Our plant moves pallets, drums and oily crates between machines by hand, which is slow and hurts backs.
We want to buy a chain driven live roller conveyor in straight sections, 120 a year.

1. Loads: up to 900 kg on one section and 230 kg on any one roller. Pallets and drums are up to 600 mm wide. Crate bases start at 380 mm long, and each must always rest on three rollers. Rails may sag 3 mm.
2. Speed 8 to 10 m/min, with at least 2,000 N of pull in all at the roller surfaces.
3. It joins our line: 2,286 mm between joint faces and roller tops 700 +/- 5 mm above the floor. Each side of a joint has three 3/8 in bolts in a vertical row, 54 mm apart. The rows are 771.5 mm apart, with the middle bolts 654 mm up. Our flanged nuts are 19 mm across.
4. Overall width under 1,100 mm. Mass under 370 kg, for our hoist.
5. Supply is 460 V three-phase, 60 Hz, by a 7/8-16 four-pole plug. Our stop cords have M12 A-coded plugs, normally closed on pins 1 and 2.
6. A jam must do no damage and must stop the motor within 2 seconds. Nothing may restart by itself after a stop or a power cut. No more than 30 V at any button.
7. No opening wider than 12 mm into moving drive parts. Guards come off only with a tool.
8. Indoors, on an oily floor, held by 3/8 in anchors. Operators stand on one side; a 1 m service aisle runs along the other.
9. One fitter must be able to change a roller on site within an hour, with hand tools.
10. Works cost under $4,500. The maker is a steel fabricator with a machine shop. It can't harden steel, and there is no money for moulds or dies.

---

**What the loads and the line decide**

Full load is 900 x 9.81 = 8,830 N, and one roller may see 2,260 N. A 380 mm base must always rest on three rollers. At 6 in centres it would sometimes rest on two, and at 5 in too, since three centres then take 381 mm. I take 4.5 in (114.3 mm), so twenty rollers fill 2,286 mm exactly.

The pull sets the motor. Rolling and chain loss, estimated at 6% of the load rounded up to 10 kN, needs only 600 N. The brief asks for 2,000 N.

**Passing torque along an oily bed**

A flat belt would slip on oil, so the drive is by chain. One long chain touching every roller from below is simple, but each sprocket then meets it on only a few teeth. Short loops from roller to roller wrap half of each sprocket, which is 11 of 22 teeth. Each roller between two others needs two loops, so there are two rows of sprockets and 18 loops in alternating rows. A separate drive chain wraps rollers 4 and 5 and joins them without a loop.

The chain is ANSI 40. Two centre distances are 18 pitches, and 22 teeth make the loop 40, an even number that closes without a cranked link. Twenty teeth would also close, but would leave under 4 mm of steel between tooth root and bore. With 22 there are 7.7 mm.

**Where the drive can go**

A motor beside the bed costs width. From the centre, the rail reaches 398 mm, the motor's face adds 165, and the starter on the other side reaches 544. That is 1,107 mm, over the limit before any chain guard. I hang the drive under the bed instead. A right-angle worm reducer lets the motor lie along the bed, between the rails.

A 560 W motor at 1,725 rpm gives 3.1 N m. Through 40:1 at 73% that is 90 N m at 43.1 rpm. On a 67 mm roller this means 9.1 m/min and 90 / 0.0335 = 2,690 N. The next motor down, 373 W, would give about 1,800 N and fail.

The reducer hangs from a 12 mm base on four jack bolts between two angle hangers. Turning the bolts equally moves the whole drive to tension its chain, about 7 mm up or 12 mm down.

**Surviving a jam**

The stalled motor could put about 225 N m through a reducer rated at 140. The drive sprocket therefore sits on a friction hub set to 120 N m. Chain pull at slip is 120 / 0.0446 = 2,690 N, against 3,600 N allowed.

The hub mustn't slip for long. A speed switch under a spare sprocket on roller 20 counts 15.8 teeth a second and opens below 14, which drops the contactor. It ignores the first second after a start.

**Rails that take the joint bolts**

Three 19 mm nuts at 54 mm centres span 127 mm, so a 5 in channel has no room for them. A 6 in channel is 139.7 mm deep inside. With 6.35 mm walls its second moment of area is 4.76 million mm4. If one rail took the whole load at the middle of the 2,121 mm span, it would sag 8,830 x 2,121³ / (48 x 210,000 x 4.76 million) = 1.8 mm, plus about 0.2 mm from dead weight.

The toes point outward. Inside there are 698.5 mm between webs; the chain box takes 76.2 and leaves a 622.3 mm lane. Three folded crossmembers hold the rails apart. A 5 mm plate on each sawn end gives the joint a flat face.

Each support has two channel legs, two angle ties with the ridge up to shed oil, and plates at top and bottom. The feet have no screws for height, so an uneven floor is shimmed.

**Rollers without keys or circlips**

The tube is 67 x 5 mm. At mid-length 2,260 N gives 375 N m on 14,060 mm³, or 27 MPa. An 8 mm wall would add 51 kg over twenty rollers and use up the mass limit.

Two turned lands, 65.4 and 63.9 mm, let each sprocket slide on to its own shoulder, the inner row first. The sprockets are C45 plate with milled teeth, left unhardened because the shop can't harden, and are welded to the tube. The bearing seat beside them is bored after welding, so weld heat can't spoil its size. The tube ends are then swaged over sealed ball bearings.

A 17.46 mm hexagon axle can't turn in its hexagon holes. Its worst end is on the chain side of a driven roller in a jam. There 2,690 N of chain pull down, as much sideways and the 2,260 N load add up to 5.6 kN. The moment is 5,600 x 20.5 = 115 N m on 554 mm³, or 207 MPa, which C45 bears. A small channel bolted along each web shuts all twenty axles in with 1.3 mm of float, so no axle needs threads or grooves.

**Guards that still let a roller out**

The chain box splits at axle height. Its lower half is welded to the rail; its upper half lifts off after three bolts, and a roller can then rise out. A 3 mm plate welded into each end of the upper half closes the box. A cap bolted over the joint face would hold that rail 3 mm off its neighbour, so the plates stand 1 mm inside the face; the end chain, 6.7 mm from it, clears them by 2.7 mm. Both inner walls are scalloped to 73 mm round the 67 mm tubes. A tray with a screwed cover encloses the drive chain below. Its back slides on two screws in the reducer, so it doesn't lock the take-up.

**Control on the operators' side**

The starter hangs outside the idle rail, with the emergency mushroom below the rail's top, clear of passing loads. The buttons work a 24 V DC circuit, and the contactor holds itself in, so any break needs a fresh start. The line's stop cord plugs into an M12 socket; with the socket empty the bed can't run. I supply no bridging plug, since with one the bed would run with no stop along the aisle or at the ends.

**Making 120 a year**

At this volume, and without dies, saw, laser and brake do most of the work on frame and guards. Rails, legs, ties and keepers are sawn stock sections; the rails are then drilled and their hexagon holes milled. Plates and guards are lasered, and folded where needed. Repeated parts and a single motor serve the cost aim. Bearings, chains, slip hub, reducer, motor and electrical units are bought.

**Order of assembly**

1. Weld and coat the frame and supports, then bolt them together.
2. Hang the drive unit; fit its guard tray and slip hub.
3. Lower in the rollers, push the axles through from the chain side, and bolt on the keepers.
4. Close the chains, tension the drive chain and set the speed switch.
5. Fit guards and starter; wire it, plug in a stop cord and try every stop.

**Check against the brief**

- Bed and roller load: to be tested. Tube and axle stay below yield, and one rail under the whole load sees 4.7 kN m / 62,500 mm³ = 75 MPa, but the bearings' load rating and life are still to be confirmed.
- Sag: met, about 2.0 mm at worst.
- Load width and shortest base: met, with a 622 mm lane and three rollers in 343 mm.
- Speed: met, 9.1 m/min.
- Pull: not shown. Of 2,690 N about 2,090 N is left after estimated losses, too near the 2,000 N asked. The reducer's efficiency and the bed's losses must be measured before release; if they take more, a stronger motor is needed, and the slip hub and reducer must be checked with it.
- Joint and height: met, with 2,286 mm and 699.9 mm. The joint faces meet bare and take all three bolts, whether or not the neighbour has a chain box.
- Width: met, 976 mm from feet to switch knob.
- Mass: estimated at 320 to 340 kg with oil; to be weighed.
- Supply plug and stop cord: met, with a 7/8-16 four-pole male inlet and an M12 A-coded socket wired on pins 1 and 2.
- Jam: if the bed stalls, slip torque and chain pull are within ratings, and stopping should take about a second; to be tested. Missed for a blocked load that only skids. Stalling the bed takes 120 / 0.0335 = 3,580 N, while a full load at 0.3 friction holds back 2,650 N, so the rollers run on under it until someone presses stop or the motor's overload trips. Sensors that watch the load itself must drop the contactor when it stands still; as it moves only 300 mm in 2 seconds, their spacing has to be worked out, and they add cost. The model below has no such sensors yet, and the conveyor can't be released without them.
- No restart, and button voltage: met, 24 V.
- Openings: met; the widest are the 9.5 mm guide slots in the drive guard's back. The shaft slot there is wider, but the reducer's 76 mm seal boss covers it from 3 mm behind, all but a 4 mm sliver when the drive is at its lowest.
- Tool-only guards: met. They aren't interlocked, so the main switch must be padlocked first.
- Anchors: met, two 11.1 mm holes per foot.
- Roller change: to be timed. The axle needs 750 mm of the aisle.
- Cost: not costed. Bought parts, material and shop hours must be added up against the $4,500 before release.

Weak spots: the speed switch can't see a broken loop on rollers 1 to 4. The short loops have no take-up, so worn ones are replaced. A worn bearing means a new roller, because the ends are swaged. The built-in emergency stop serves the operators' side only; the aisle and the ends need the stop cord. No section runs until a cord is plugged in, but the socket can't tell how far that cord reaches. The manual therefore has it run along the aisle and across any free end, below the roller tops, and pulled on each stretch before the first start. Whether the plant's cords reach that far is still to be asked of the buyer.

design.py (build123d, millimetres) builds the pieces and their assembly, and ends with product, the parts list, where each made piece names the folder of its shop programs. Its other words: bodies: what moves as one, the first standing still; joins: how the copies of a body hold; joints: a tree, each at 0 in the pose drawn; after: joints that move first; holds_by: the pair that keeps a setting, or hand, or load; couples: gears, screws, belts and cables; cables: drawn only; order: each copy with the way it comes from, and how far; show: about six seconds of the product at work; along: threaded on before the wire is fixed; in_place: wound, tied or threaded where it sits; carries: the load of its use; yearly: how many are made in a year; spec: the ratings, loads, sizes and flows of such a product; drives: what moves each axis; tools: tool points with their payload; unit: two parts of one bought reducer or screw; harnesses: wires and cables with their ends, holds and runs, cut to length; fills: oil, gas, sand, potting or vacuum in a vessel, not drawn; tolerances: datums, sizes and fits that matter, by piece. Part 1 of 4:

FILE: design.py
"""Chain driven live roller conveyor, roll to roll. The bed runs along +y; the chains are on the +x side."""
import math

from build123d import *


INCH = 25.4
ON_FLOOR = (Align.CENTER, Align.CENTER, Align.MIN)
HANGING = (Align.CENTER, Align.CENTER, Align.MAX)
SIDES = (1, -1)  # drive side, idle side
PX, NX, PY, NY, UP, DOWN = (1, 0, 0), (-1, 0, 0), (0, 1, 0), (0, -1, 0), (0, 0, 1), (0, 0, -1)
RUNNING_GAP, END_GAP = 0.03, 0.1  # a side, in bought units
SLIP_FIT, KEY_TOP_GAP = 0.03, 0.2  # of keyed bores

# Bed
ROLLERS = 20
ROLLER_PITCH = 4.5 * INCH
LENGTH = ROLLERS * ROLLER_PITCH
BETWEEN_RAILS = 27.5 * INCH
WEB_X = BETWEEN_RAILS / 2
RAIL_TOP = 28.75 * INCH
RAIL_DEPTH, RAIL_FLANGE = 6 * INCH, 49
RAIL_WALL = 6.35
RAIL_BOTTOM = RAIL_TOP - RAIL_DEPTH
TOE_X = WEB_X + RAIL_FLANGE
AXLE_RISE = 3.5 * INCH
HOLE_LINE_Z = RAIL_BOTTOM + AXLE_RISE
ROLLER_YS = [(i + 0.5) * ROLLER_PITCH for i in range(ROLLERS)]
FLANGE_GAUGE = RAIL_FLANGE / 2  # back of the web to the bolt line
BOLT_X = WEB_X + FLANGE_GAUGE

# Fasteners, UNC
BOLT_D, BOLT_PITCH, BOLT_FLATS, BOLT_HEAD, BOLT_HOLE = 3 / 8 * INCH, INCH / 16, 14.3, 6, 11.1
SCREW_D, SCREW_PITCH, SCREW_FLATS, SCREW_HEAD, SCREW_HOLE = INCH / 4, INCH / 20, 11.1, 4, 7.15
JACK_D, JACK_PITCH, JACK_FLATS, JACK_HOLE = INCH / 2, INCH / 13, 19, 14.3
JACK_HEAD, WELD_NUT_W, WELD_NUT_H = 8, 20.6, 10
SET_SCREW_D, SET_SCREW_PITCH, SET_SCREW_L = 5 / 16 * INCH, INCH / 18, 5 / 8 * INCH
SET_SCREW_POINT, SOCKET_FLATS, SOCKET_DEPTH = 1.5, 5 / 32 * INCH, 5
FRAME_BOLT_L, SHORT_BOLT_L, REDUCER_BOLT_L = 1.25 * INCH, INCH, 2.25 * INCH
BOLT_THREAD = INCH  # on long 3/8 in bolts, ASME B18.2.1
KEEPER_BOLT_L, GUARD_SCREW_L, JACK_L = 1.25 * INCH, INCH / 2, 3.25 * INCH
CLIP_SCREW_L = 3 / 8 * INCH  # the drive base passes its tip when the chain is slackened
NUT_H, NUT_FLANGE = 8.8, 19
JACK_NUT_H, JACK_NUT_FLANGE = 13.1, 26.2  # ASME B18.2.2
FLANGE_RIM, FLANGE_H, FLANGE_SUNK = 1.3, 2.8, 1  # of flange nuts
WASHER_D, WASHER_T = INCH, 2
SPRING_WASHER_D, SPRING_WASHER_BORE, SPRING_WASHER_T = 17.3, 9.8, 2.4  # ASME B18.21.1
SQUARE_WASHER, SQUARE_WASHER_T = 22.2, 4
CLINCH_HOLE, CLINCH_D, CLINCH_H, CLINCH_SHANK, CLINCH_GRIP = 8.75, 11.1, 4.3, 1.4, 0.08

# Frame
PLATE, CORNER_R = 5, 1
RAIL_L = LENGTH - 2 * PLATE  # a butt plate lies on each sawn end
BUTT_HOLE_X, BUTT_HOLE_PITCH = 36.5, 54
CROSS_DEPTH, CROSS_CHAMFER = 3.25 * INCH, 1.5 * INCH
CROSS_FLANGE = 32
CROSS_END_Y, CROSS_MID_Y = 176, 1352
KEEPER_W, KEEPER_DEPTH = 1.25 * INCH, 7 / 8 * INCH
KEEPER_WALL = INCH / 8
KEEPER_BLOCK, KEEPER_BLOCK_L = KEEPER_DEPTH - KEEPER_WALL, 1.5 * INCH  # square bar, as high as the keeper is deep inside
KEEPER_L = LENGTH - 2 * INCH  # its ends leave room for the middle nut of each butt plate and a ring spanner
KEEPER_YS = (ROLLER_PITCH, LENGTH / 2, LENGTH - ROLLER_PITCH)

# Chain box
GUARD_T, BOX_WIDTH = 3, 3 * INCH
GUARD_SPLIT = 1  # gap between the upper and the lower wall, and round the end caps
SCALLOP_D = 73
GUARD_BOLT_YS = (INCH, LENGTH / 2, LENGTH - INCH)
WINDOW_L, WINDOW_W, WINDOW_SPREAD = 34, 26, 171  # ways through the floor for the drive chain

# Supports
SUPPORT_YS = (3.25 * INCH, LENGTH - 3.25 * INCH)
LEG_W, LEG_FLANGE = 3 * INCH, 36
LEG_WALL = 5.5
LEG_X = WEB_X + (RAIL_FLANGE + LEG_FLANGE) / 2  # back of the leg's web
TOP_PLATE_T = 8
TOP_PLATE_W = 1.75 * INCH
LEG_L = RAIL_BOTTOM - TOP_PLATE_T - PLATE
FOOT_L, FOOT_W, FOOT_HOLE_X = 6 * INCH, 3 * INCH, 2.5 * INCH
SUPPORT_HOLES = 4.5 * INCH
SUPPORT_BOLT_YS = [y + k * SUPPORT_HOLES / 2 for y in SUPPORT_YS for k in (-1, 1)]
TIE_LEG = 1.25 * INCH
TIE_WALL = INCH / 8
TIE_L = 2 * (LEG_X - LEG_WALL)
TIE_ZS = (73, 533)  # ridges

# Rollers
TUBE_D, TUBE_WALL = 67, 5
TUBE_L = 27 * INCH
SWAGE_R, SWAGE_ANGLE = 20, 30  # each end is rolled over its bearing
SWAGE_L = SWAGE_R * math.sin(math.radians(SWAGE_ANGLE))
AXLE_FLATS, AXLE_HOLE = 11 / 16 * INCH, 18  # the hole has room for its powder coat
AXLE_RELIEF_D = 4  # drilled in each corner of the hexagon hole
AXLE_RELIEF_CIRCLE = 2 * AXLE_HOLE / math.sqrt(3) - AXLE_RELIEF_D
AXLE_L, AXLE_TIP_D = 748, 16
BEARING_D, BEARING_W = 58.75, 22
BEARING_GRIP = 0.04  # the tightest of an N7 seat: it closes the raceway by 0.02, of 0.023 to 0.041 of play (C4)
BEARING_LEAD, BEARING_LEAD_L, BEARING_SEAL_D, BEARING_SEAL_SUNK = 0.25, 1, 47, 1.5
SEAT_D = BEARING_D - BEARING_GRIP  # H7; at the drive end it is bored after welding
RING_D, RING_BORE, RING_NOSE = 30, 17.6, 5.6  # the inner ring stands out to the web
AXLE_Z = HOLE_LINE_Z - (AXLE_HOLE - AXLE_FLATS) / 2  # each axle rests on the lower flats of its holes
ROLLER_Z = AXLE_Z - (RING_BORE - AXLE_FLATS) / 2  # and its bearings rest on it

# ANSI 40 chain and its sprockets
CHAIN_PITCH, CHAIN_ROLLER, CHAIN_INSIDE = INCH / 2, 7.92, 7.85
CHAIN_PLATE, CHAIN_HEIGHT, CHAIN_WAIST, CHAIN_PIN, CHAIN_PIN_L = 1.5, 11.6, 9, 3.96, 16.6
CHAIN_PLAY, LINK_CLIP_W, LINK_CLIP_T, LINK_CLIP_SLIT, CONNECTING_LINK = 0.15, 8.5, 0.8, 1.5, 5
TEETH, TOOTH_W = 22, 7.2
PITCH_R = CHAIN_PITCH / 2 / math.sin(math.pi / TEETH)
TIP_R = 48  # full teeth, ANSI B29.1
SEAT_R, FLANK_R = 0.505 * CHAIN_ROLLER + 0.069 * CHAIN_ROLLER ** (1 / 3), 0.12 * CHAIN_ROLLER * (TEETH + 2)  # ISO 606, with its widest seat
SEAT_ANGLE, FLANK_ANGLE = 130 - 90 / TEETH, 20
TOOTH_TAPER, TOOTH_TAPER_L = 1.5, 6
SPROCKET_BORES, SPROCKET_CHAMFER, FIRST_GAP = (65.5, 64), 0.3, 90  # inner and outer row
LAND_PLAY = 0.1  # each sprocket slides onto a turned land of the tube, up to its shoulder
LAND_DS = [bore - LAND_PLAY for bore in SPROCKET_BORES]
INNER_ROW, OUTER_ROW = 2.375 * INCH, 1.5 * INCH  # from the web
ROW_XS = (WEB_X - INNER_ROW, WEB_X - OUTER_ROW)
SHOULDER_XS = [x - TOOTH_W / 2 for x in ROW_XS]
DRIVE_X = WEB_X - OUTER_ROW
DRIVEN = 3  # the drive chain wraps this roller and the next, counted from 0
LOOPS = [i for i in range(ROLLERS - 1) if i != DRIVEN]
LOOP_LINKS = TEETH + round(2 * ROLLER_PITCH / CHAIN_PITCH)
DRIVE_LINKS = 78
DRIVE_RUN = ((DRIVE_LINKS - TEETH) * CHAIN_PITCH - ROLLER_PITCH) / 2
DRIVE_DROP = math.sqrt(DRIVE_RUN**2 - (ROLLER_PITCH / 2) ** 2)
DRIVE_Y, OUTPUT_Z = ROLLER_YS[DRIVEN] + ROLLER_PITCH / 2, ROLLER_Z - DRIVE_DROP

# Slip hub of the drive sprocket
SLIP_TORQUE = 120  # N m: over the motor's 90 and under the reducer's 140; the chain then pulls 2.7 kN of the 3.6 that it may
HUB_D, HUB_BOSS_D, HUB_BACK, HUB_FRONT, SET_SCREW_AT = 68, 44, -22, 30, -14  # lengths from the sprocket's middle
LINING_D, LINING_T, THRUST_PLATE_T, DISC_SPRING_H, DISC_SPRING_D = 66, 3, 4, 7, 52
HUB_NUT_D, HUB_NUT_SLOTS, HUB_NUT_SLOT = 60, 4, 6

# Speed switch under the last roller's spare sprocket, and the way of its cable
TRIP_HZ, RUN_UP = 14, 1  # 15.8 teeth a second pass it at full speed; seconds that it waits after a start
SENSOR_D, SENSOR_PITCH, SENSOR_HOLE, SENSOR_L, SENSOR_THREAD, SENSOR_TAIL_D = 12, 1, 12.5, 55, 48, 10
SENSOR_NUT_FLATS, SENSOR_NUT_H = 17, 4
SENSOR_GAP = 1  # the roller rests at its lowest, so its play can only widen this, to 1.7
SENSOR_AT = Vector(ROW_XS[1], ROLLER_YS[-1], ROLLER_Z - TIP_R - SENSOR_GAP)
SENSOR_CABLE_D, SENSOR_CLIPS, SENSOR_CLIP_PITCH, FIRST_RAIL_CLIP_Y, RAIL_CLIP_RISE = 5, 5, 140, 2010, 28
SENSOR_CLIP_XS = [(SENSOR_CLIPS // 2 - i) * SENSOR_CLIP_PITCH for i in range(SENSOR_CLIPS)]  # on the far crossmember
SENSOR_CLIP_YS = [FIRST_RAIL_CLIP_Y - i * SENSOR_CLIP_PITCH for i in range(SENSOR_CLIPS)]  # in the idle rail's channel
GROMMET_Y, GROMMET_D, GROMMET_BORE, GROMMET_HEAD, GROMMET_R = LENGTH - CROSS_END_Y + PLATE, 5 / 8 * INCH, INCH / 4, 2, 1
GROMMET_BARB_D, GROMMET_BARB_L, GROMMET_NOSE_D, GROMMET_RUN = INCH / 2, 3, 10, 9.5

RATIO, CENTRES = 40, 2.625 * INCH  # for 30 ft a minute at the rollers
REDUCER_X = WEB_X - 143
REDUCER_W, REDUCER_BELOW = 108, 99
REDUCER_L, REDUCER_ABOVE = 172, 127
LEDGE_H, LEDGE_R, LEDGE_BLEND, WAIST_W, WAIST_L, WAIST_R = 31, 8, 2, 100, 166, 20
PAD_W, PAD_H, PAD_R, PAD_BLEND = 60, 50, 5, 2.5  # for the rating plate
OIL_LITRES = 1.2  # ISO 460, up to the level plug
REDUCER_WALL, SUMP_L, SUMP_R = 8, 120, 16
SUMP_W = WAIST_W - 2 * REDUCER_WALL
COVER_BOLT_CIRCLE, COVER_BOLT_FLATS, COVER_BOLT_HEAD = 106, INCH / 2, 5
PLUG_FLATS, PLUG_X, PLUGS = 14, 62, ((-40, 110), (-52, 62), (-40, -82))  # breather, level and drain
COVER_D, COVER_X, SEAL_BOSS_D, SEAL_BOSS_X = 128, 60, 76, 72
MOUNT_ACROSS, MOUNT_ALONG, MOUNT_DEPTH = 3 * INCH, 5.5 * INCH, 24
MOUNT_HOLES = [(i * MOUNT_ACROSS / 2, k * MOUNT_ALONG / 2) for k in (-1, 1) for i in (-1, 1)]
OUTPUT_D, OUTPUT_END, JOURNAL_D = 1.125 * INCH, 127, 35
OUTPUT_KEY, OUTPUT_KEY_L, OUTPUT_KEY_FLOOR = INCH / 4, 1.75 * INCH, 10.75  # ANSI B17.1
OUTPUT_KEY_X = 102
WHEEL_W, WHEEL_HORN, WHEEL_HUB_D, WORM_GAP = 26, 4, 48, 0.5
WORM_D, WORM_L, WORM_JOURNAL_D, WORM_RAMP, QUILL_D, QUILL_FROM = 34, 56, 25, 4, 32, 54
SHAFT_CHAMFER, COVER_WALL = 1, 4
WORM_Z = OUTPUT_Z + CENTRES
INPUT_FACE, INPUT_FLANGE_T, BELL_FROM, BELL_D, BELL_FLARE = 132, 11, 70, 84, 4

# Motor, NEMA 56C face
FACE_D, SPIGOT_D, SPIGOT_H, FACE_CIRCLE, FACE_TAP = 165, 4.5 * INCH, 3.2, 149.2, 18
FACE_HOLES = [(i * FACE_CIRCLE / 8**0.5, k * FACE_CIRCLE / 8**0.5) for k in (-1, 1) for i in (-1, 1)]
MOTOR_SHAFT_D, MOTOR_SHAFT_L, MOTOR_SHOULDER = 5 / 8 * INCH, 52, 4.4
MOTOR_KEY, MOTOR_KEY_L, MOTOR_KEY_FLOOR, MOTOR_KEY_Y = 3 / 16 * INCH, 35, 5.2, -30
SHELL_D, SHELL_L, COWL_D, COWL_FROM, MOTOR_L = 146, 205, 157, 192, 250
SHIELD_T, SHIELD_RAMP, STATOR_BORE, AIR_GAP, ROTOR_L = 22, 8, 82, 0.4, 80
ROTOR_JOURNAL_D, ROTOR_SHAFT_D, SPIGOT_LEAD, SHELL_CHAMFER, ENTRY_BOSS_W = 17, 24, 0.5, 4, 24
FAN_Y, FAN_D, FAN_T, FAN_HUB_D, FAN_HUB_L, FAN_BLADES, FAN_BLADE_H = 213, 124, 2, 28, 22, 8, 18
COWL_T, COWL_R, COWL_LUG, GRILLE_CIRCLE, GRILLE_SLOTS, GRILLE_L, GRILLE_W = 1, 14, 8, 82, 18, 38, 6
MOTOR_RPM, MOTOR_WATTS, WORM_EFFICIENCY = 1725, 560, 0.73
MOTOR_AT = Vector(REDUCER_X, DRIVE_Y + INPUT_FACE, WORM_Z)
CONDUIT_Y, CONDUIT_L, CONDUIT_H, CONDUIT_RIM, CONDUIT_R = 131, 96, 92, 120, 6
CONDUIT_ROOT, CONDUIT_FLOOR, CONDUIT_WALL = 50, 74, 3
CONDUIT_LID_L, CONDUIT_LID_H, CONDUIT_LID_DEPTH, CONDUIT_LID_R, CONDUIT_LID_BLEND = 108, 105, 11, 7, 4
KNOCKOUT_X, KNOCKOUT_D, KNOCKOUT_SCORE = 94, 22, 0.8
CONDUIT_LIP_T, CONDUIT_LUG, CONDUIT_EAR_D = 2.5, 14, 11
GASKET_T, GASKET_GAP = 2, 1.7
CONDUIT_SCREW_X = CONDUIT_RIM - CONDUIT_LUG / 2
CONDUIT_LUG_Z = CONDUIT_LID_H / 2 - CONDUIT_LIP_T  # the screws draw the lid's lip onto the lugs
CONDUIT_ENTRY = Vector(90, CONDUIT_Y + 12, CONDUIT_H / 2)
TERMINAL_PITCH, TERMINAL_H, TERMINAL_TOP = 10, 14, Vector(86, CONDUIT_ENTRY.Y, -28)
TERMINAL_HEAD_D, TERMINAL_HEAD_H, TERMINAL_SLOT, BARRIER_T, BARRIER_H = 6, 2, 1, 2, 4
MOTOR_EARTH, MOTOR_BOND = [Vector(CONDUIT_FLOOR + 10, CONDUIT_Y - 24, z) for z in (-30, 30)]  # for the cable and the lid's bond
LID_BOND, LID_BOND_TAP = Vector(24, -24, -7), 8  # earth boss inside the lid

# Drive mount
HANGER_SPREAD = 16 * INCH
HANGER_YS = (DRIVE_Y - HANGER_SPREAD / 2, DRIVE_Y + HANGER_SPREAD / 2)
HANGER_LEG, HANGER_WALL, HANGER_GAUGE = 2 * INCH, INCH / 4, 1.25 * INCH
HANGER_L = 31 * INCH
RISER = INCH
BASE_Z = OUTPUT_Z + REDUCER_ABOVE + RISER
JACK_X, JACK_SPREAD = REDUCER_X + 46, 8 * INCH
JACK_XS = (JACK_X, JACK_X - JACK_SPREAD)
BASE_T, BASE_MARGIN, BASE_CORNER_R = 12, 22, 6  # it bears the chain's overhung pull
JACKS = [(x, y) for y in HANGER_YS for x in JACK_XS]

# Drive guard: its outline is measured from the frame's underside, above the output shaft
TRAY_T, TRAY_DEPTH, TRAY_H, TRAY_BOTTOM_W = 2, 68, 278, 163
TRAY_LEANS = {-1: 19.5, 1: 9.5}  # near and far wall, degrees from upright
TRAY_TAB_W, TRAY_TAB_DEPTH, TRAY_TAB_HOLES = 130, 42, 3.5 * INCH
SHAFT_SLOT_W, TAKE_UP = 36, 12
TRAY_SLOT_W, TRAY_BOLT_TAP = 9.5, 14  # two shoulder screws on the reducer steady its back, and slide in slots as the chain is tensioned
SHOULDER_D, SHOULDER_L, SHOULDER_THREAD = 5 / 16 * INCH, 0.75 * INCH, 7 / 16 * INCH  # 0.4 longer than spacer, sheet and washer
SHOULDER_HEAD_D, SHOULDER_HEAD, SHOULDER_SOCKET = 11.1, 5.6, 3  # ASME B18.3
TRAY_BOLT_YS = (-COVER_BOLT_CIRCLE / 2, COVER_BOLT_CIRCLE / 2)
SPACER_D, SPACER_BORE, SPACER_L = 16, 8.4, WEB_X - TRAY_DEPTH - REDUCER_X - COVER_X
SLOT_WASHER_D, SLOT_WASHER_BORE, SLOT_WASHER_T = 17.5, 8.7, 1.65  # 5/16 in SAE
TRAY_RELIEF = TRAY_T / 2  # radius at the ends of its bends
LID_LIP, LID_SKIRT = 22, 8
LID_SCREW_DROPS, LID_SCREW_INSET = (87, 187), 9

# Starter outside the idle rail, and its cable
SWITCH_X, CONTACTOR_X = -63, 70  # of their upright mounting rails, from the box's middle toward the near end
POWER_Y, SWITCH_HEIGHT = 55, 600  # inlet, main switch, contactor and motor gland: above the box's middle, and above the floor
STARTER_Y, STARTER_Z = LENGTH / 2 + SWITCH_X, SWITCH_HEIGHT - POWER_Y  # the emergency stop stands on top, at mid-length
BRACKET_L, BRACKET_H, BRACKET_FOOT, BRACKET_HOLES = 12 * INCH, 5.5 * INCH, 54, 10 * INCH
BRACKET_X, BRACKET_Z = TOE_X + 2 * PLATE, RAIL_BOTTOM  # its heel
BRACKET_YS = [STARTER_Y + k * BRACKET_HOLES / 2 for k in (-1, 1)]
STARTER_L, STARTER_W, STARTER_DEPTH, STARTER_LID_H, STARTER_WALL = 400, 230, 90, 20, 4
STARTER_R, STARTER_LID_BLEND, STARTER_POST_D, LID_SCREW_WELL_D = 7, 2, 12, 9
RIM_LAND, RIM_GROOVE, RIM_GASKET_H = 0.8, 1.4, 2  # the lid's gasket: metal beside it, its groove's depth, its free height
STARTER_FIXINGS = [(i * 135, y) for y in (10, -90) for i in (-1, 1)]
STARTER_CORNERS = [(i * (STARTER_L / 2 - STARTER_R), k * (STARTER_W / 2 - STARTER_R)) for k in (-1, 1) for i in (-1, 1)]
STARTER_EARTH_H = 60
STARTER_EARTHS = [(i * 136, POWER_Y + 33, STARTER_EARTH_H) for i in (-1, 1)]
CONTROL_EARTH = (-10, -74, STARTER_EARTH_H)  # of the 0 V side
STARTER_BOND, STARTER_LID_BOND = Vector(20, -92, STARTER_EARTH_H), Vector(140, -92, 8)  # the ends of the lid's earth wire
STARTER_ENTRY_Z, SENSOR_ENTRY_Y, STOP_SOCKET_Y = 42, 10, -65
STARTER_ENTRIES = [(-1, POWER_Y), (1, POWER_Y), (-1, SENSOR_ENTRY_Y), (-1, STOP_SOCKET_Y)]  # M16, in the far (-1) and the near end wall
DIN_W, DIN_H, DIN_HAT, DIN_T, DIN_L, DIN_HOLES, DIN_Z = 35, 7.5, 27, 1, 204, 188, 12  # top-hat rail, EN 60715, on two bosses
DIN_FOOT, DIN_MOUTH, DIN_PLAY = 5.5, 32, 0.2  # each device reaches behind the rail's face and round its flanges
DIN_SCREWS = [(x, k * DIN_HOLES / 2, DIN_Z) for x in (SWITCH_X, CONTACTOR_X) for k in (-1, 1)]
STARTER_TAPS = [STARTER_BOND, CONTROL_EARTH, *STARTER_EARTHS, *DIN_SCREWS, *[(x, y, STARTER_DEPTH) for x, y in STARTER_CORNERS]]  # M4
DEVICE_Z = DIN_Z + DIN_H - DIN_FOOT  # the devices' backs; their heights count from the back of the box
SWITCH_L, SWITCH_W, SWITCH_SHOULDER, SWITCH_NOSE_L, SWITCH_H, SWITCH_POLES = 89, 45, 56, 60, 90, 14
SCREW_INSET, SCREW_WELL_D, SCREW_WELL = 6, 7, 5  # of terminal screws
NECK_D, NECK_TOP, NECK_PLAY, SPINDLE_D, SPINDLE_L = 44, STARTER_DEPTH + STARTER_LID_H + 2, 1, 8, 20  # the switch's neck stands out through the lid
NECK_SEAL_D, NECK_SEAL_BORE, NECK_SEAL_T = 52, 41, 5
KNOB_D, KNOB_T, KNOB_GRIP_W, KNOB_H, KNOB_BLEND, PADLOCK_HOLE, KNOB_TURN = 42, 5, 10, 24, 2, 8, 90
CONTACTOR_L, CONTACTOR_NOSE_L, CONTACTOR_H, CONTROL_Z, CONTROL_PITCH = 58, 34, 84, 72, 9
FUSE_L, FUSE_W, FUSE_NOSE_L, FUSE_H = 78, 36, 45, 78
SUPPLY_L, SUPPLY_W, SUPPLY_NOSE_L, SUPPLY_SHOULDER, SUPPLY_H, SUPPLY_ENTRY_Z = 90, 55, 64, 84, 100, 72
FUSE_Y = POWER_Y - (SWITCH_W + FUSE_W) / 2
SUPPLY_Y = FUSE_Y - (FUSE_W + SUPPLY_W) / 2
STRIP_WAYS, STRIP_Y, STRIP_PITCH, STRIP_L, STRIP_NOSE_L = 5, -35, 5.2, 48, 33  # the row of rail terminals
STRIP_SHOULDER, STRIP_H, STRIP_ENTRY_Z, STRIP_WELL_D = 51, 61, 37, 3.5
END_CLAMP_W, END_CLAMP_SHOULDER, END_CLAMP_H = 9.5, 30, 44
DEVICE_ROWS = [(SWITCH_X, STRIP_Y - STRIP_WAYS * STRIP_PITCH / 2, STRIP_Y + STRIP_WAYS * STRIP_PITCH / 2),  # rail, lower and upper end
               (SWITCH_X, POWER_Y - SWITCH_W / 2, POWER_Y + SWITCH_W / 2), (CONTACTOR_X, SUPPLY_Y - SUPPLY_W / 2, POWER_Y + SWITCH_W / 2)]
BUTTON_Z, BUTTON_D, BUTTON_HOLE, BUTTON_PITCH, BUTTON_BARREL = 58, 22, 22.3, 1.5, 14
BUTTON_SPACING = 70
STOP_X, NORMAL_STOP_X, START_X = BUTTON_XS = [SWITCH_X + i * BUTTON_SPACING for i in range(3)]
BEZEL_D, BEZEL_H, BEZEL_R, BEZEL_FLOOR, BUTTON_STEM = 29.5, 11, 1.2, 1, 18
RING_NUT_D, RING_NUT_H, RING_NUT_GRIPS, RING_NUT_GRIP_D = 28, 6, 12, 2
CONTACT_L, CONTACT_W, CONTACT_DEPTH, CONTACT_ENTRY, CONTACT_PITCH = 30, 22, 35, 26, 10  # depths from the box's top
START_D, START_TRAVEL, NORMAL_STOP_PROUD = 22.5, 4, 5
STOP_D, STOP_H, STOP_RISE, STOP_TRAVEL, STOP_GROUND_D, STOP_GROUND_T = 40, 19, 38, 5, 60, 1
CABLE_D, CORES_PART = 8, 25  # the cores part so far behind each gland, so that the jacket passes right through it
GLAND_D, GLAND_PITCH, GLAND_THREAD, GLAND_BORE, GLAND_FLATS, GLAND_HEXAGON = 16, 1.5, 7, 11, 22, 5
GLAND_H, GLAND_CAP_D, GLAND_CAP_FLATS, GLAND_CAP_Z, GLAND_SEAL = 22, 19, 20, 7, 8
GLAND_GRIP = GLAND_H - GLAND_SEAL / 2
INLET_D, INLET_H, INLET_CUP_D, INLET_FLOOR, INLET_PIN_CIRCLE, INLET_PIN_D, INLET_PIN_L = 21.8, 20, 18, 8, 10, 2.4, 10
INLET_TAIL, LEAD_PITCH = 13, 3.1
M12_D, M12_PITCH, M12_DEPTH, M12_INSERT_D, M12_PIN_CIRCLE, M12_PIN_D = 12, 1, 9, 8, 5, 1  # IEC 61076-2-101, coding A
CLIPS, FIRST_CLIP_X, CLIP_PITCH, CLIP_DROP, CLIP_REACH, CLIP_T = 5, -290, 125, 36, 14, 1
CLIP_XS = [FIRST_CLIP_X + i * CLIP_PITCH for i in range(CLIPS)]
CLIP_W, CLIP_TAIL = 13, 7.5
CLIP_RISES = {d: d / 2 + 2 * CLIP_T for d in (CABLE_D, SENSOR_CABLE_D)}
SMALL_SCREW_D, SMALL_SCREW_PITCH, SMALL_SCREW_HOLE, RING_TERMINAL_T = 4, 0.7, 4.5, 0.8
STARTER_SCREW_D, STARTER_SCREW_PITCH, STARTER_SCREW_HOLE, STARTER_SCREW_L = 5, 0.8, 5.5, 10
SMALL_SCREW_L, LID_SCREW_L, LID_SCREW_GRIP, SMALL_TAP = 8, 12, 5, 10
PAN_HEADS = {SMALL_SCREW_D: (8, 3.1), STARTER_SCREW_D: (9.5, 3.7)}  # across and high, ISO 7045
PAN_R, RECESS_L, RECESS_W, RECESS_DEPTH = 1.6, 4.4, 1, 1.8
EARTH_BOSS_D, BOND_BOSS_H = 11, 5
BOX_BOND = Vector(STARTER_L / 2 + BOND_BOSS_H, POWER_Y - 26, 14)  # outer earth screw of the box
RAIL_BOND_Y = 810  # earth screw under the idle rail
LOCK_WASHER_D, LOCK_WASHER_BORE, LOCK_WASHER_T = 7.6, 4.1, 0.9  # DIN 127 B
STAR_WASHER_D, STAR_WASHER_BORE, STAR_WASHER_T, STAR_TEETH, STAR_NOTCH = 8, 4.3, 0.5, 8, 1  # DIN 6797 A


def facing(point, way):
    """A place at point whose z points that way."""
    return Plane(origin=point, z_dir=way).location


def across(x, y, z):
    """A place whose z points to the drive side, whose x runs along the bed and whose y is up."""
    return Plane(origin=(x, y, z), x_dir=PY, z_dir=PX).location


def folded_section(foot, rise, t):
    """Sheet with one square bend, inside radius t. The heel is at the origin, the foot runs to +x, the wall to +y."""
    with BuildSketch(mode=Mode.PRIVATE) as section:
        with Locations((2 * t, 2 * t)):
            Circle(2 * t)
            Circle(t, mode=Mode.SUBTRACT)
        Rectangle(2 * t, 2 * t, align=Align.MIN, mode=Mode.INTERSECT)
        with Locations((0, 2 * t)):
            Rectangle(t, rise - 2 * t, align=Align.MIN)
        if foot > 2 * t:
            with Locations((2 * t, 0)):
                Rectangle(foot - 2 * t, t, align=Align.MIN)
    return section.sketch


def channel_section(depth, flange, wall):
    """The back of the web lies on x = 0, its middle at the origin; the toes point to +x."""
    with BuildSketch(mode=Mode.PRIVATE) as section:
        Rectangle(flange, depth, align=(Align.MIN, Align.CENTER))
        with Locations((wall, 0)):
            Rectangle(flange, depth - 2 * wall, align=(Align.MIN, Align.CENTER), mode=Mode.SUBTRACT)
    return section.sketch


def angle_section(leg, wall):
    """The heel is at the origin; the legs run to +x and +y."""
    with BuildSketch(mode=Mode.PRIVATE) as section:
        Rectangle(leg, wall, align=Align.MIN)
        Rectangle(wall, leg, align=Align.MIN)
    return section.sketch


# ---------------------------------------------------------------- frame


def make_drive_rail():
    with BuildPart() as rail:
        section = Plane((0, PLATE, RAIL_DEPTH / 2), PX, NY) * channel_section(RAIL_DEPTH, RAIL_FLANGE, RAIL_WALL)
        extrude(section, amount=RAIL_L, dir=PY)
        with BuildSketch(Plane.YZ):
            with Locations(*[(y, AXLE_RISE) for y in ROLLER_YS]):
                RegularPolygon(AXLE_HOLE / 2, 6, major_radius=False)  # for 11/16 in hexagon axles
                with PolarLocations(AXLE_RELIEF_CIRCLE / 2, 6):
                    Circle(AXLE_RELIEF_D / 2)
            with Locations(*[(y, AXLE_RISE) for y in KEEPER_YS]):
                Circle(SCREW_HOLE / 2)
        extrude(amount=RAIL_WALL, mode=Mode.SUBTRACT)
        for z, ys in ((0, (*SUPPORT_BOLT_YS, *HANGER_YS)), (RAIL_DEPTH - RAIL_WALL, GUARD_BOLT_YS)):
            with Locations(*[(FLANGE_GAUGE, y, z) for y in ys]):
                Cylinder(BOLT_HOLE / 2, RAIL_WALL, align=ON_FLOOR, mode=Mode.SUBTRACT)
    return rail.part


def make_idle_rail():
    with BuildPart() as rail:
        add(make_drive_rail())
        mirror(about=Plane.YZ, mode=Mode.REPLACE)
        with Locations(*[(-FLANGE_GAUGE, y, 0) for y in BRACKET_YS]):  # for the starter bracket
            Hole(BOLT_HOLE / 2, RAIL_WALL)
        with Locations((-FLANGE_GAUGE, RAIL_BOND_Y, 0)):  # earth point, tapped M4 and left bare
            Hole(SMALL_SCREW_D / 2, RAIL_WALL)
        with Locations(across(0, GROMMET_Y, RAIL_CLIP_RISE)):  # for the speed switch's cable
            Hole(BOLT_HOLE / 2, RAIL_WALL)
        with Locations(*[across(0, y, RAIL_CLIP_RISE) for y in SENSOR_CLIP_YS]):  # tapped 1/4-20 for its clips
            Hole(SCREW_D / 2, RAIL_WALL)
    return rail.part


def make_butt_plate():
    """Covers a rail's end and is welded from inside; the next section bolts to it."""
    with BuildPart() as plate:
        with BuildSketch():
            RectangleRounded(RAIL_FLANGE, RAIL_DEPTH, CORNER_R, align=(Align.MIN, Align.CENTER))
            with Locations((BUTT_HOLE_X, 0)), GridLocations(0, BUTT_HOLE_PITCH, 1, 3):
                Circle(BOLT_HOLE / 2, mode=Mode.SUBTRACT)
        extrude(amount=PLATE / 2, both=True)
    return plate.part


def make_crossmember():
    """The heel runs along x; the flange lies under the rails toward +y, the web hangs down."""
    with BuildPart() as member:
        extrude(Plane((0, 0, 0), PY, NX) * folded_section(CROSS_FLANGE, CROSS_DEPTH, PLATE), amount=TOE_X, both=True)
        chamfer(member.edges().filter_by(Axis.Y).group_by(Axis.Z)[0], CROSS_CHAMFER)
        with Locations(*[facing((x, 0, -CLIP_DROP), NY) for x in SENSOR_CLIP_XS]):  # tapped 1/4-20 for cable clips
            Hole(SCREW_D / 2, PLATE)
    return member.part


def make_starter_bracket():
    """The heel runs along y; the foot is bolted under the idle rail, the wall hangs down."""
    with BuildPart() as bracket:
        extrude(Plane((0, 0, 0), PX, PY) * folded_section(BRACKET_FOOT, BRACKET_H, PLATE), amount=BRACKET_L / 2, both=True)
        fillet(bracket.edges().filter_by(Axis.X).group_by(Axis.Z)[0], PLATE)
        with Locations(*[(BRACKET_X - BOLT_X, y - STARTER_Y, 0) for y in BRACKET_YS]):
            Hole(BOLT_HOLE / 2)
        with Locations(*[across(0, -x, STARTER_Z - BRACKET_Z + y) for x, y in STARTER_FIXINGS]):
            Hole(STARTER_SCREW_D / 2)  # tapped M5
    return bracket.part


def make_axle_keeper():
    with BuildPart() as keeper:
        extrude(Plane.XZ * channel_section(KEEPER_W, KEEPER_DEPTH, KEEPER_WALL), amount=KEEPER_L / 2, both=True)
        with BuildSketch(Plane.YZ):
            with Locations(*[(y - LENGTH / 2, 0) for y in KEEPER_YS]):
                Circle(SCREW_HOLE / 2)
        extrude(amount=KEEPER_WALL, mode=Mode.SUBTRACT)
    return keeper.part


def make_keeper_block():
    """Welded into the keeper at both its ends; the bolt draws it onto the rail's web."""
    with BuildPart() as block:
        Box(KEEPER_BLOCK, KEEPER_BLOCK_L, KEEPER_BLOCK, align=ON_FLOOR)
        Hole(SCREW_D / 2)  # tapped 1/4-20
    return block.part


# ---------------------------------------------------------------- chain box


def make_lower_chain_guard():
    """The heel runs along y; the floor reaches to the drive rail's web."""
    with BuildPart() as guard:
        extrude(Plane.XZ * folded_section(BOX_WIDTH, AXLE_RISE - GUARD_SPLIT / 2, GUARD_T), amount=LENGTH, dir=PY)
        with BuildSketch(Plane.YZ):
            with Locations(*[(y, AXLE_RISE) for y in ROLLER_YS]):
                Circle(SCALLOP_D / 2)
        extrude(amount=GUARD_T, mode=Mode.SUBTRACT)
        with BuildSketch():  # drive chain windows, and holes for clinch nuts and speed switch
            with Locations((BOX_WIDTH - OUTER_ROW, DRIVE_Y)):
                with GridLocations(0, WINDOW_SPREAD, 1, 2):
                    RectangleRounded(WINDOW_W, WINDOW_L, GUARD_T)
                with GridLocations(0, TRAY_TAB_HOLES, 1, 2):
                    Circle(CLINCH_HOLE / 2)
            with Locations((BOX_WIDTH - OUTER_ROW, SENSOR_AT.Y)):
                Circle(SENSOR_HOLE / 2)
        extrude(amount=GUARD_T, mode=Mode.SUBTRACT)
    return guard.part


def make_upper_chain_guard():
    """The heel runs along y; the top lies on the drive rail, the scalloped wall hangs between the rollers."""
    drop = RAIL_TOP + GUARD_T - HOLE_LINE_Z
    with BuildPart() as guard:
        extrude(Plane((0, 0, 0), PX, PY) * folded_section(BOX_WIDTH + RAIL_FLANGE, drop - GUARD_SPLIT / 2, GUARD_T), amount=LENGTH)
        with BuildSketch(Plane.YZ):
            with Locations(*[(y, -drop) for y in ROLLER_YS]):
                Circle(SCALLOP_D / 2)
        extrude(amount=GUARD_T, mode=Mode.SUBTRACT)
        with Locations(*[(BOX_WIDTH + FLANGE_GAUGE, y, 0) for y in GUARD_BOLT_YS]):
            Hole(BOLT_HOLE / 2, GUARD_T)
    return guard.part


def make_end_cap():
    """Hangs inside the chain box's end, welded under the upper guard's top; its upper edge lies on y = 0."""
    with BuildPart() as cap:
        with BuildSketch():
            RectangleRounded(BOX_WIDTH - GUARD_T - 2 * GUARD_SPLIT, RAIL_DEPTH - GUARD_T - GUARD_SPLIT, 2 * GUARD_T, align=(Align.MAX, Align.MAX))
        extrude(amount=GUARD_T)
    return cap.part


# ---------------------------------------------------------------- supports


def make_leg():
    with BuildPart() as leg:
        extrude(channel_section(LEG_W, LEG_FLANGE, LEG_WALL), amount=LEG_L)
    return leg.part


def make_leg_tie():
    with BuildPart() as tie:
        extrude(Plane.YZ * angle_section(TIE_LEG, TIE_WALL), amount=TIE_L / 2, both=True)
    return tie.part


def make_foot():
    with BuildPart() as foot:
        with BuildSketch():
            RectangleRounded(FOOT_W, FOOT_L, CORNER_R, align=(Align.MIN, Align.CENTER))
            with Locations((FOOT_HOLE_X, 0)), GridLocations(0, SUPPORT_HOLES, 1, 2):
                Circle(BOLT_HOLE / 2, mode=Mode.SUBTRACT)  # for 3/8 in floor anchors
        extrude(amount=PLATE)
    return foot.part


def make_leg_top_plate():
    """Its edge on x = 0 lies flush with the back of the rail's web, which bears on it."""
    with BuildPart() as plate:
        with BuildSketch():
            RectangleRounded(TOP_PLATE_W, FOOT_L, CORNER_R, align=(Align.MIN, Align.CENTER))
            with Locations((FLANGE_GAUGE, 0)), GridLocations(0, SUPPORT_HOLES, 1, 2):
                Circle(BOLT_HOLE / 2, mode=Mode.SUBTRACT)
        extrude(amount=TOP_PLATE_T)
    return plate.part


# ---------------------------------------------------------------- rollers and chains


def make_roller_tube():
    """The drive end, with a land for each sprocket, points to +z. Each bearing lies between a shoulder and the swaged end."""
    r, seat, bore = TUBE_D / 2, SEAT_D / 2, TUBE_D / 2 - TUBE_WALL
    shoulder, centre = TUBE_L / 2 - BEARING_W, Vector(r - SWAGE_R, TUBE_L / 2 - SWAGE_L)
    inner, outer = [d / 2 for d in LAND_DS]
    with BuildPart() as tube:
        with BuildSketch(Plane.XZ):
            with BuildLine():
                outside = CenterArc(centre, SWAGE_R, 0, SWAGE_ANGLE)
                inside = CenterArc(centre, seat - centre.X, 0, SWAGE_ANGLE)
                Line(outside @ 1, inside @ 1)
                Polyline(inside @ 0, (seat, shoulder), (bore, shoulder), (bore, 0), (r, 0), outside @ 0)
            make_face()
            mirror(about=Plane.XZ)
        revolve(axis=Axis.Z)
        with BuildSketch(Plane.XZ):  # the lands
            with BuildLine():
                swaged = CenterArc(centre, outer - centre.X, 0, 2 * SWAGE_ANGLE)
                Polyline(swaged @ 1, (TUBE_D, TUBE_L), (TUBE_D, SHOULDER_XS[0]), (inner, SHOULDER_XS[0]), (inner, SHOULDER_XS[1]), (outer, SHOULDER_XS[1]), swaged @ 0)
            make_face()
        revolve(axis=Axis.Z, mode=Mode.SUBTRACT)
    return tube.part


def make_axle():
    tip, end = AXLE_TIP_D / 2, AXLE_L / 2
    with BuildPart() as axle:
        with BuildSketch():
            RegularPolygon(AXLE_FLATS / 2, 6, major_radius=False)
        extrude(amount=end, both=True)
        with BuildSketch(Plane.XZ):  # lead-ins of 45 degrees
            Polygon((tip, end), (2 * tip, end - tip), (2 * tip, end), align=None)
            mirror(about=Plane.XZ)
        revolve(axis=Axis.Z, mode=Mode.SUBTRACT)
    return axle.part


def make_bearing_outer_ring():
    """The outer face lies on z = 0; the tube is swaged onto its rounded shoulder. Seals and balls are one with the ring."""
    r, centre = BEARING_D / 2, Vector(TUBE_D / 2 - SWAGE_R, -SWAGE_L)
    with BuildPart() as ring:
        with BuildSketch(Plane.XZ):
            with BuildLine():
                shoulder = CenterArc(centre, r - centre.X, 0, math.degrees(math.asin(SWAGE_L / (r - centre.X))))
                Polyline(shoulder @ 1, (0, 0), (0, -BEARING_W), (r - BEARING_LEAD, -BEARING_W), (r, BEARING_LEAD_L - BEARING_W), shoulder @ 0)
            make_face()
        revolve(axis=Axis.Z)
        with Locations((0, 0, 0), (0, 0, -BEARING_W)):
            Cylinder(BEARING_SEAL_D / 2, 2 * BEARING_SEAL_SUNK, mode=Mode.SUBTRACT)
        Hole(RING_D / 2 + RUNNING_GAP)
    return ring.part


def make_bearing_inner_ring():
    with BuildPart() as ring:
        with BuildSketch(Plane.XY.offset(-BEARING_W)):
            Circle(RING_D / 2)
            RegularPolygon(RING_BORE / 2, 6, major_radius=False, mode=Mode.SUBTRACT)
        extrude(amount=BEARING_W + RING_NOSE)
    return ring.part


def tooth_flank(inset=0):
    """Root, middle and tip of the flank on the +y side of a gap that opens to +x, moved into the gap by inset."""
    toward = Vector(-1, 0).rotate(Axis.Z, -SEAT_ANGLE / 2)
    centre = Vector(PITCH_R, 0) + toward * (SEAT_R + FLANK_R)
    return [centre - toward.rotate(Axis.Z, a) * (FLANK_R + inset) for a in (0, FLANK_ANGLE / 2, FLANK_ANGLE)]


def tooth_gaps(first, inset=0):
    """The gaps of an ANSI 40 sprocket; the first lies at that angle."""
    root, middle, tip = tooth_flank(inset)
    with BuildSketch(mode=Mode.PRIVATE) as gap:
        with BuildLine():
            ThreePointArc(root, middle, tip)
            mirror(about=Plane.XZ)
            ThreePointArc(root, (PITCH_R - SEAT_R + inset, 0), (root.X, -root.Y))
            Line(tip, (tip.X, -tip.Y))
        make_face()
    with BuildSketch(mode=Mode.PRIVATE) as gaps:
        with PolarLocations(0, TEETH, first):
            add(gap.sketch)
    return gaps.sketch


def toothed_plate(bore, first_gap):
    half, root = TOOTH_W / 2, TIP_R - TOOTH_TAPER_L
    with BuildPart(mode=Mode.PRIVATE) as plate:
        with BuildSketch(Plane.XZ):
            Polygon((bore / 2, -half), (root, -half), (TIP_R, TOOTH_TAPER - half), (TIP_R, half - TOOTH_TAPER),
                    (root, half), (bore / 2, half), align=None)
        revolve(axis=Axis.Z)
        extrude(tooth_gaps(first_gap), amount=TOOTH_W, both=True, mode=Mode.SUBTRACT)
    return plate.part


def roller_sprocket(bore):
    with BuildPart() as sprocket:
        add(toothed_plate(bore, FIRST_GAP))
        chamfer(sprocket.edges().group_by(SortBy.LENGTH)[-1], SPROCKET_CHAMFER)
    return sprocket.part


def make_inner_roller_sprocket():
    return roller_sprocket(SPROCKET_BORES[0])


def make_outer_roller_sprocket():
    return roller_sprocket(SPROCKET_BORES[1])


def make_drive_sprocket():
    return toothed_plate(HUB_BOSS_D, FIRST_GAP + 180 / TEETH)

def make_slip_hub():
    """Its nut, toward +z, loads disc springs, which squeeze the sprocket between two linings; the keyway points to +y. One solid."""
    key_top, lining = OUTPUT_KEY_FLOOR + OUTPUT_KEY, TOOTH_W / 2 + LINING_T
    plate = lining + THRUST_PLATE_T
    with BuildPart() as hub:
        with Locations((0, 0, HUB_BACK)):
            Cylinder(HUB_D / 2, plate - HUB_BACK, align=ON_FLOOR)
        for d, width in ((LINING_D, 2 * lining), (HUB_BOSS_D, TOOTH_W)):
            Cylinder(HUB_D, width, mode=Mode.SUBTRACT)
            Cylinder(d / 2, width)
        with Locations((0, 0, plate)):
            Cone(LINING_D / 2, DISC_SPRING_D / 2, DISC_SPRING_H, align=ON_FLOOR)
        with BuildSketch(Plane.XY.offset(HUB_FRONT)):
            Circle(HUB_NUT_D / 2)
            with PolarLocations(HUB_NUT_D / 2, HUB_NUT_SLOTS, 45):
                Rectangle(HUB_NUT_SLOT, HUB_NUT_SLOT, mode=Mode.SUBTRACT)
        extrude(amount=plate + DISC_SPRING_H - HUB_FRONT)
        Hole((OUTPUT_D + SLIP_FIT) / 2)
        Box(OUTPUT_KEY + SLIP_FIT, key_top + KEY_TOP_GAP, 2 * HUB_D, align=(Align.CENTER, Align.MIN, Align.CENTER), mode=Mode.SUBTRACT)
        with Locations(*[facing((0, 0, SET_SCREW_AT), way) for way in (PX, PY)]):
            Cylinder(SET_SCREW_D / 2, HUB_D, align=ON_FLOOR, mode=Mode.SUBTRACT)
    return hub.part


def chain_pins(centres):
    """The pins of a chain that runs clockwise round like sprockets at these centres."""
    centres = [Vector(c) for c in centres]
    pins, s = [], 0
    for a, b, c in zip(centres, centres[1:] + centres[:1], centres[2:] + centres[:2]):
        way = (b - a).normalized()
        out = way.rotate(Axis.Z, 90) * PITCH_R
        run, wrap = (b - a).length / CHAIN_PITCH, way.get_angle(c - b) * TEETH / 360
        while s < run + wrap - 0.001:
            pins.append(a + out + way * s * CHAIN_PITCH if s < run else b + out.rotate(Axis.Z, (run - s) * 360 / TEETH))
            s += 1
        s -= run + wrap
    return pins


def roller_chain(centres):
    pins = chain_pins(centres)
    links = [Location((p + q) / 2, (0, 0, math.degrees(math.atan2(q.Y - p.Y, q.X - p.X)))) for p, q in zip(pins, pins[1:] + pins[:1])]
    with BuildSketch(mode=Mode.PRIVATE) as plate:
        SlotCenterToCenter(CHAIN_PITCH, CHAIN_HEIGHT)
        with GridLocations(0, CHAIN_WAIST + 2 * CHAIN_PITCH, 1, 2):
            Circle(CHAIN_PITCH, mode=Mode.SUBTRACT)
    with BuildPart(mode=Mode.PRIVATE) as chain:
        with Locations(*pins):
            Cylinder(CHAIN_PIN / 2, CHAIN_PIN_L)
            Cylinder(CHAIN_ROLLER / 2, CHAIN_INSIDE)
        for outer in (0, 1):
            inside = CHAIN_INSIDE / 2 + outer * (CHAIN_PLATE + CHAIN_PLAY)
            with BuildSketch(Plane.XY.offset(inside), Plane.XY.offset(-inside - CHAIN_PLATE)):
                with Locations(*links[outer::2]):
                    add(plate.sketch)
            extrude(amount=CHAIN_PLATE)
        with BuildSketch(Plane.XY.offset(inside + CHAIN_PLATE)):  # spring clip of the connecting link
            with Locations(links[CONNECTING_LINK]):
                SlotCenterToCenter(CHAIN_PITCH, LINK_CLIP_W)
                with Locations((-CHAIN_PITCH / 2, 0)):
                    Rectangle(2 * CHAIN_PITCH, LINK_CLIP_SLIT, mode=Mode.SUBTRACT)
        extrude(amount=LINK_CLIP_T)
    return chain.part


def make_chain_loop():
    return roller_chain([(0, 0), (ROLLER_PITCH, 0)])


def make_drive_chain():
    return roller_chain([(0, 0), (ROLLER_PITCH, 0), (ROLLER_PITCH / 2, -DRIVE_DROP)])


# ---------------------------------------------------------------- drive mount


def make_drive_hanger():
    """The heel runs along x; one leg lies under the rails toward +y, the other hangs down."""
    with BuildPart() as hanger:
        extrude(Plane((0, 0, 0), PY, NX) * angle_section(HANGER_LEG, HANGER_WALL), amount=HANGER_L / 2, both=True)
        with BuildSketch(Plane.XZ):  # ends mitred at 45 degrees
            Polygon((-HANGER_L / 2, 0), (0, -HANGER_L / 2), (HANGER_L / 2, 0), align=None)
        extrude(amount=HANGER_LEG, both=True, mode=Mode.INTERSECT)
        with Locations(*[(side * BOLT_X, HANGER_GAUGE) for side in SIDES]):
            Hole(BOLT_HOLE / 2)
        with Locations(*[(side * x, HANGER_GAUGE) for side in SIDES for x in JACK_XS]):  # one piece serves both ends of the drive
            Hole(JACK_HOLE / 2)
        with Locations(*[facing((-x, 0, -CLIP_DROP), NY) for x in CLIP_XS]):
            Hole(SCREW_D / 2, HANGER_WALL)  # tapped 1/4-20
    return hanger.part


def make_drive_base():
    """The origin lies over the reducer's middle."""
    with BuildPart() as base:
        with BuildSketch():
            with Locations((sum(JACK_XS) / 2 - REDUCER_X, 0)):
                RectangleRounded(JACK_SPREAD + 2 * BASE_MARGIN, HANGER_SPREAD + 2 * BASE_MARGIN, BASE_CORNER_R)
                with GridLocations(JACK_SPREAD, HANGER_SPREAD, 2, 2):
                    Circle(JACK_HOLE / 2, mode=Mode.SUBTRACT)
            with Locations(*MOUNT_HOLES):
                Circle(BOLT_HOLE / 2, mode=Mode.SUBTRACT)
        extrude(amount=BASE_T)
    return base.part


def make_riser():
    """Keeps the base clear of the motor's flange."""
    with BuildPart() as riser:
        Box(REDUCER_W, RISER, RISER, align=ON_FLOOR)
        with GridLocations(MOUNT_ACROSS, 0, 2, 1):
            Hole(BOLT_HOLE / 2)
    return riser.part


# ---------------------------------------------------------------- drive guard


def tray_wall(side, drop, out=0):
    """A point of the near (-1) or far (1) wall's outside, drop below the frame, moved out by that much."""
    lean = math.radians(TRAY_LEANS[side])
    return Vector(side * (TRAY_BOTTOM_W / 2 + (TRAY_H - drop) * math.tan(lean) + out / math.cos(lean)), -drop)


def tray_normal(side):
    return Vector(side, 0).rotate(Axis.Z, -side * TRAY_LEANS[side])


def tray_outline(top, bottom, out):
    """The flat between the bends, anticlockwise from its upper near corner."""
    return [tray_wall(-1, top, out), tray_wall(-1, bottom, out), tray_wall(1, bottom, out), tray_wall(1, top, out)]


def folded_wall(a, b, height, way=1):
    """A wall bent up (way 1) or down (-1) along the edge a to b of an anticlockwise flat whose outside lies on z = 0."""
    along = (b - a).normalized()
    inward = along.rotate(Axis.Z, 90)
    with BuildPart(mode=Mode.PRIVATE) as wall:
        section = Plane(a - inward * 2 * TRAY_T, inward, along * way) * folded_section(2 * TRAY_T, height, TRAY_T)
        extrude(section, amount=(b - a).length, dir=along)
    return wall.part


def lid_screw_places(z, out):
    return [facing(tray_wall(side, drop) + tray_normal(side) * out + Vector(0, 0, z), tray_normal(side))
            for side in (-1, 1) for drop in LID_SCREW_DROPS]


def make_drive_guard():
    """A tray: its back lies on z = 0 and is guided on the reducer; its tab, on y = 0, is screwed under the chain box."""
    bend = 2 * TRAY_T
    flat = tray_outline(bend, TRAY_H - bend, -bend)
    with BuildPart() as tray:
        with BuildSketch():
            Polygon(*flat, align=None)
            with Locations((0, OUTPUT_Z - RAIL_BOTTOM)):
                SlotCenterToCenter(2 * TAKE_UP, SHAFT_SLOT_W, rotation=90, mode=Mode.SUBTRACT)
                with Locations(*[(y, 0) for y in TRAY_BOLT_YS]):
                    SlotCenterToCenter(2 * TAKE_UP, TRAY_SLOT_W, rotation=90, mode=Mode.SUBTRACT)
            with Locations(*flat):
                Circle(TRAY_RELIEF, mode=Mode.SUBTRACT)
        extrude(amount=TRAY_T)
        for a, b in zip(flat, flat[1:]):
            relief = (b - a).normalized() * TRAY_RELIEF
            add(folded_wall(a + relief, b - relief, TRAY_DEPTH))
        add(folded_wall(Vector(TRAY_TAB_W / 2, -bend), Vector(-TRAY_TAB_W / 2, -bend), TRAY_TAB_DEPTH))
        tab_holes = [facing((k * TRAY_TAB_HOLES / 2, 0, TRAY_DEPTH - OUTER_ROW), PY) for k in (-1, 1)]
        with Locations(*tab_holes):
            Hole(SCREW_HOLE / 2, bend)
        with Locations(*lid_screw_places(TRAY_DEPTH - LID_SCREW_INSET, 0)):
            Hole(CLINCH_HOLE / 2, bend)
    return tray.part


def make_drive_guard_cover():
    """Its face lies on z = 0; two lips reach back over the tray's walls."""
    flat = tray_outline(1, TRAY_H + LID_SKIRT, -TRAY_T)
    with BuildPart() as cover:
        with BuildSketch():
            Polygon(*flat, align=None)
        extrude(amount=-TRAY_T)
        for a, b in (flat[:2], flat[2:]):
            add(folded_wall(a, b, LID_LIP, -1))
        with Locations(*lid_screw_places(-2 * TRAY_T - LID_SCREW_INSET, TRAY_T)):
            Hole(SCREW_HOLE / 2, 2 * TRAY_T)
    return cover.part


# ---------------------------------------------------------------- reducer: origin on the output axis, worm along y above it


def mounting_ledge():
    with BuildPart(mode=Mode.PRIVATE) as ledge:
        with BuildSketch():
            RectangleRounded(REDUCER_W, REDUCER_L, LEDGE_R)
        extrude(amount=LEDGE_H)
        fillet(ledge.edges().filter_by(Plane.XY), LEDGE_BLEND)
    return ledge.part


def rating_pad():
    with BuildPart(mode=Mode.PRIVATE) as pad:
        with BuildSketch(Plane.XZ):
            with Locations((0, 2 * LEDGE_BLEND - REDUCER_BELOW)):
                RectangleRounded(PAD_W, PAD_H, PAD_R, align=(Align.CENTER, Align.MIN))
        extrude(amount=REDUCER_L / 2)
        fillet(pad.edges().group_by(Axis.Y)[0], PAD_BLEND)
    return pad.part
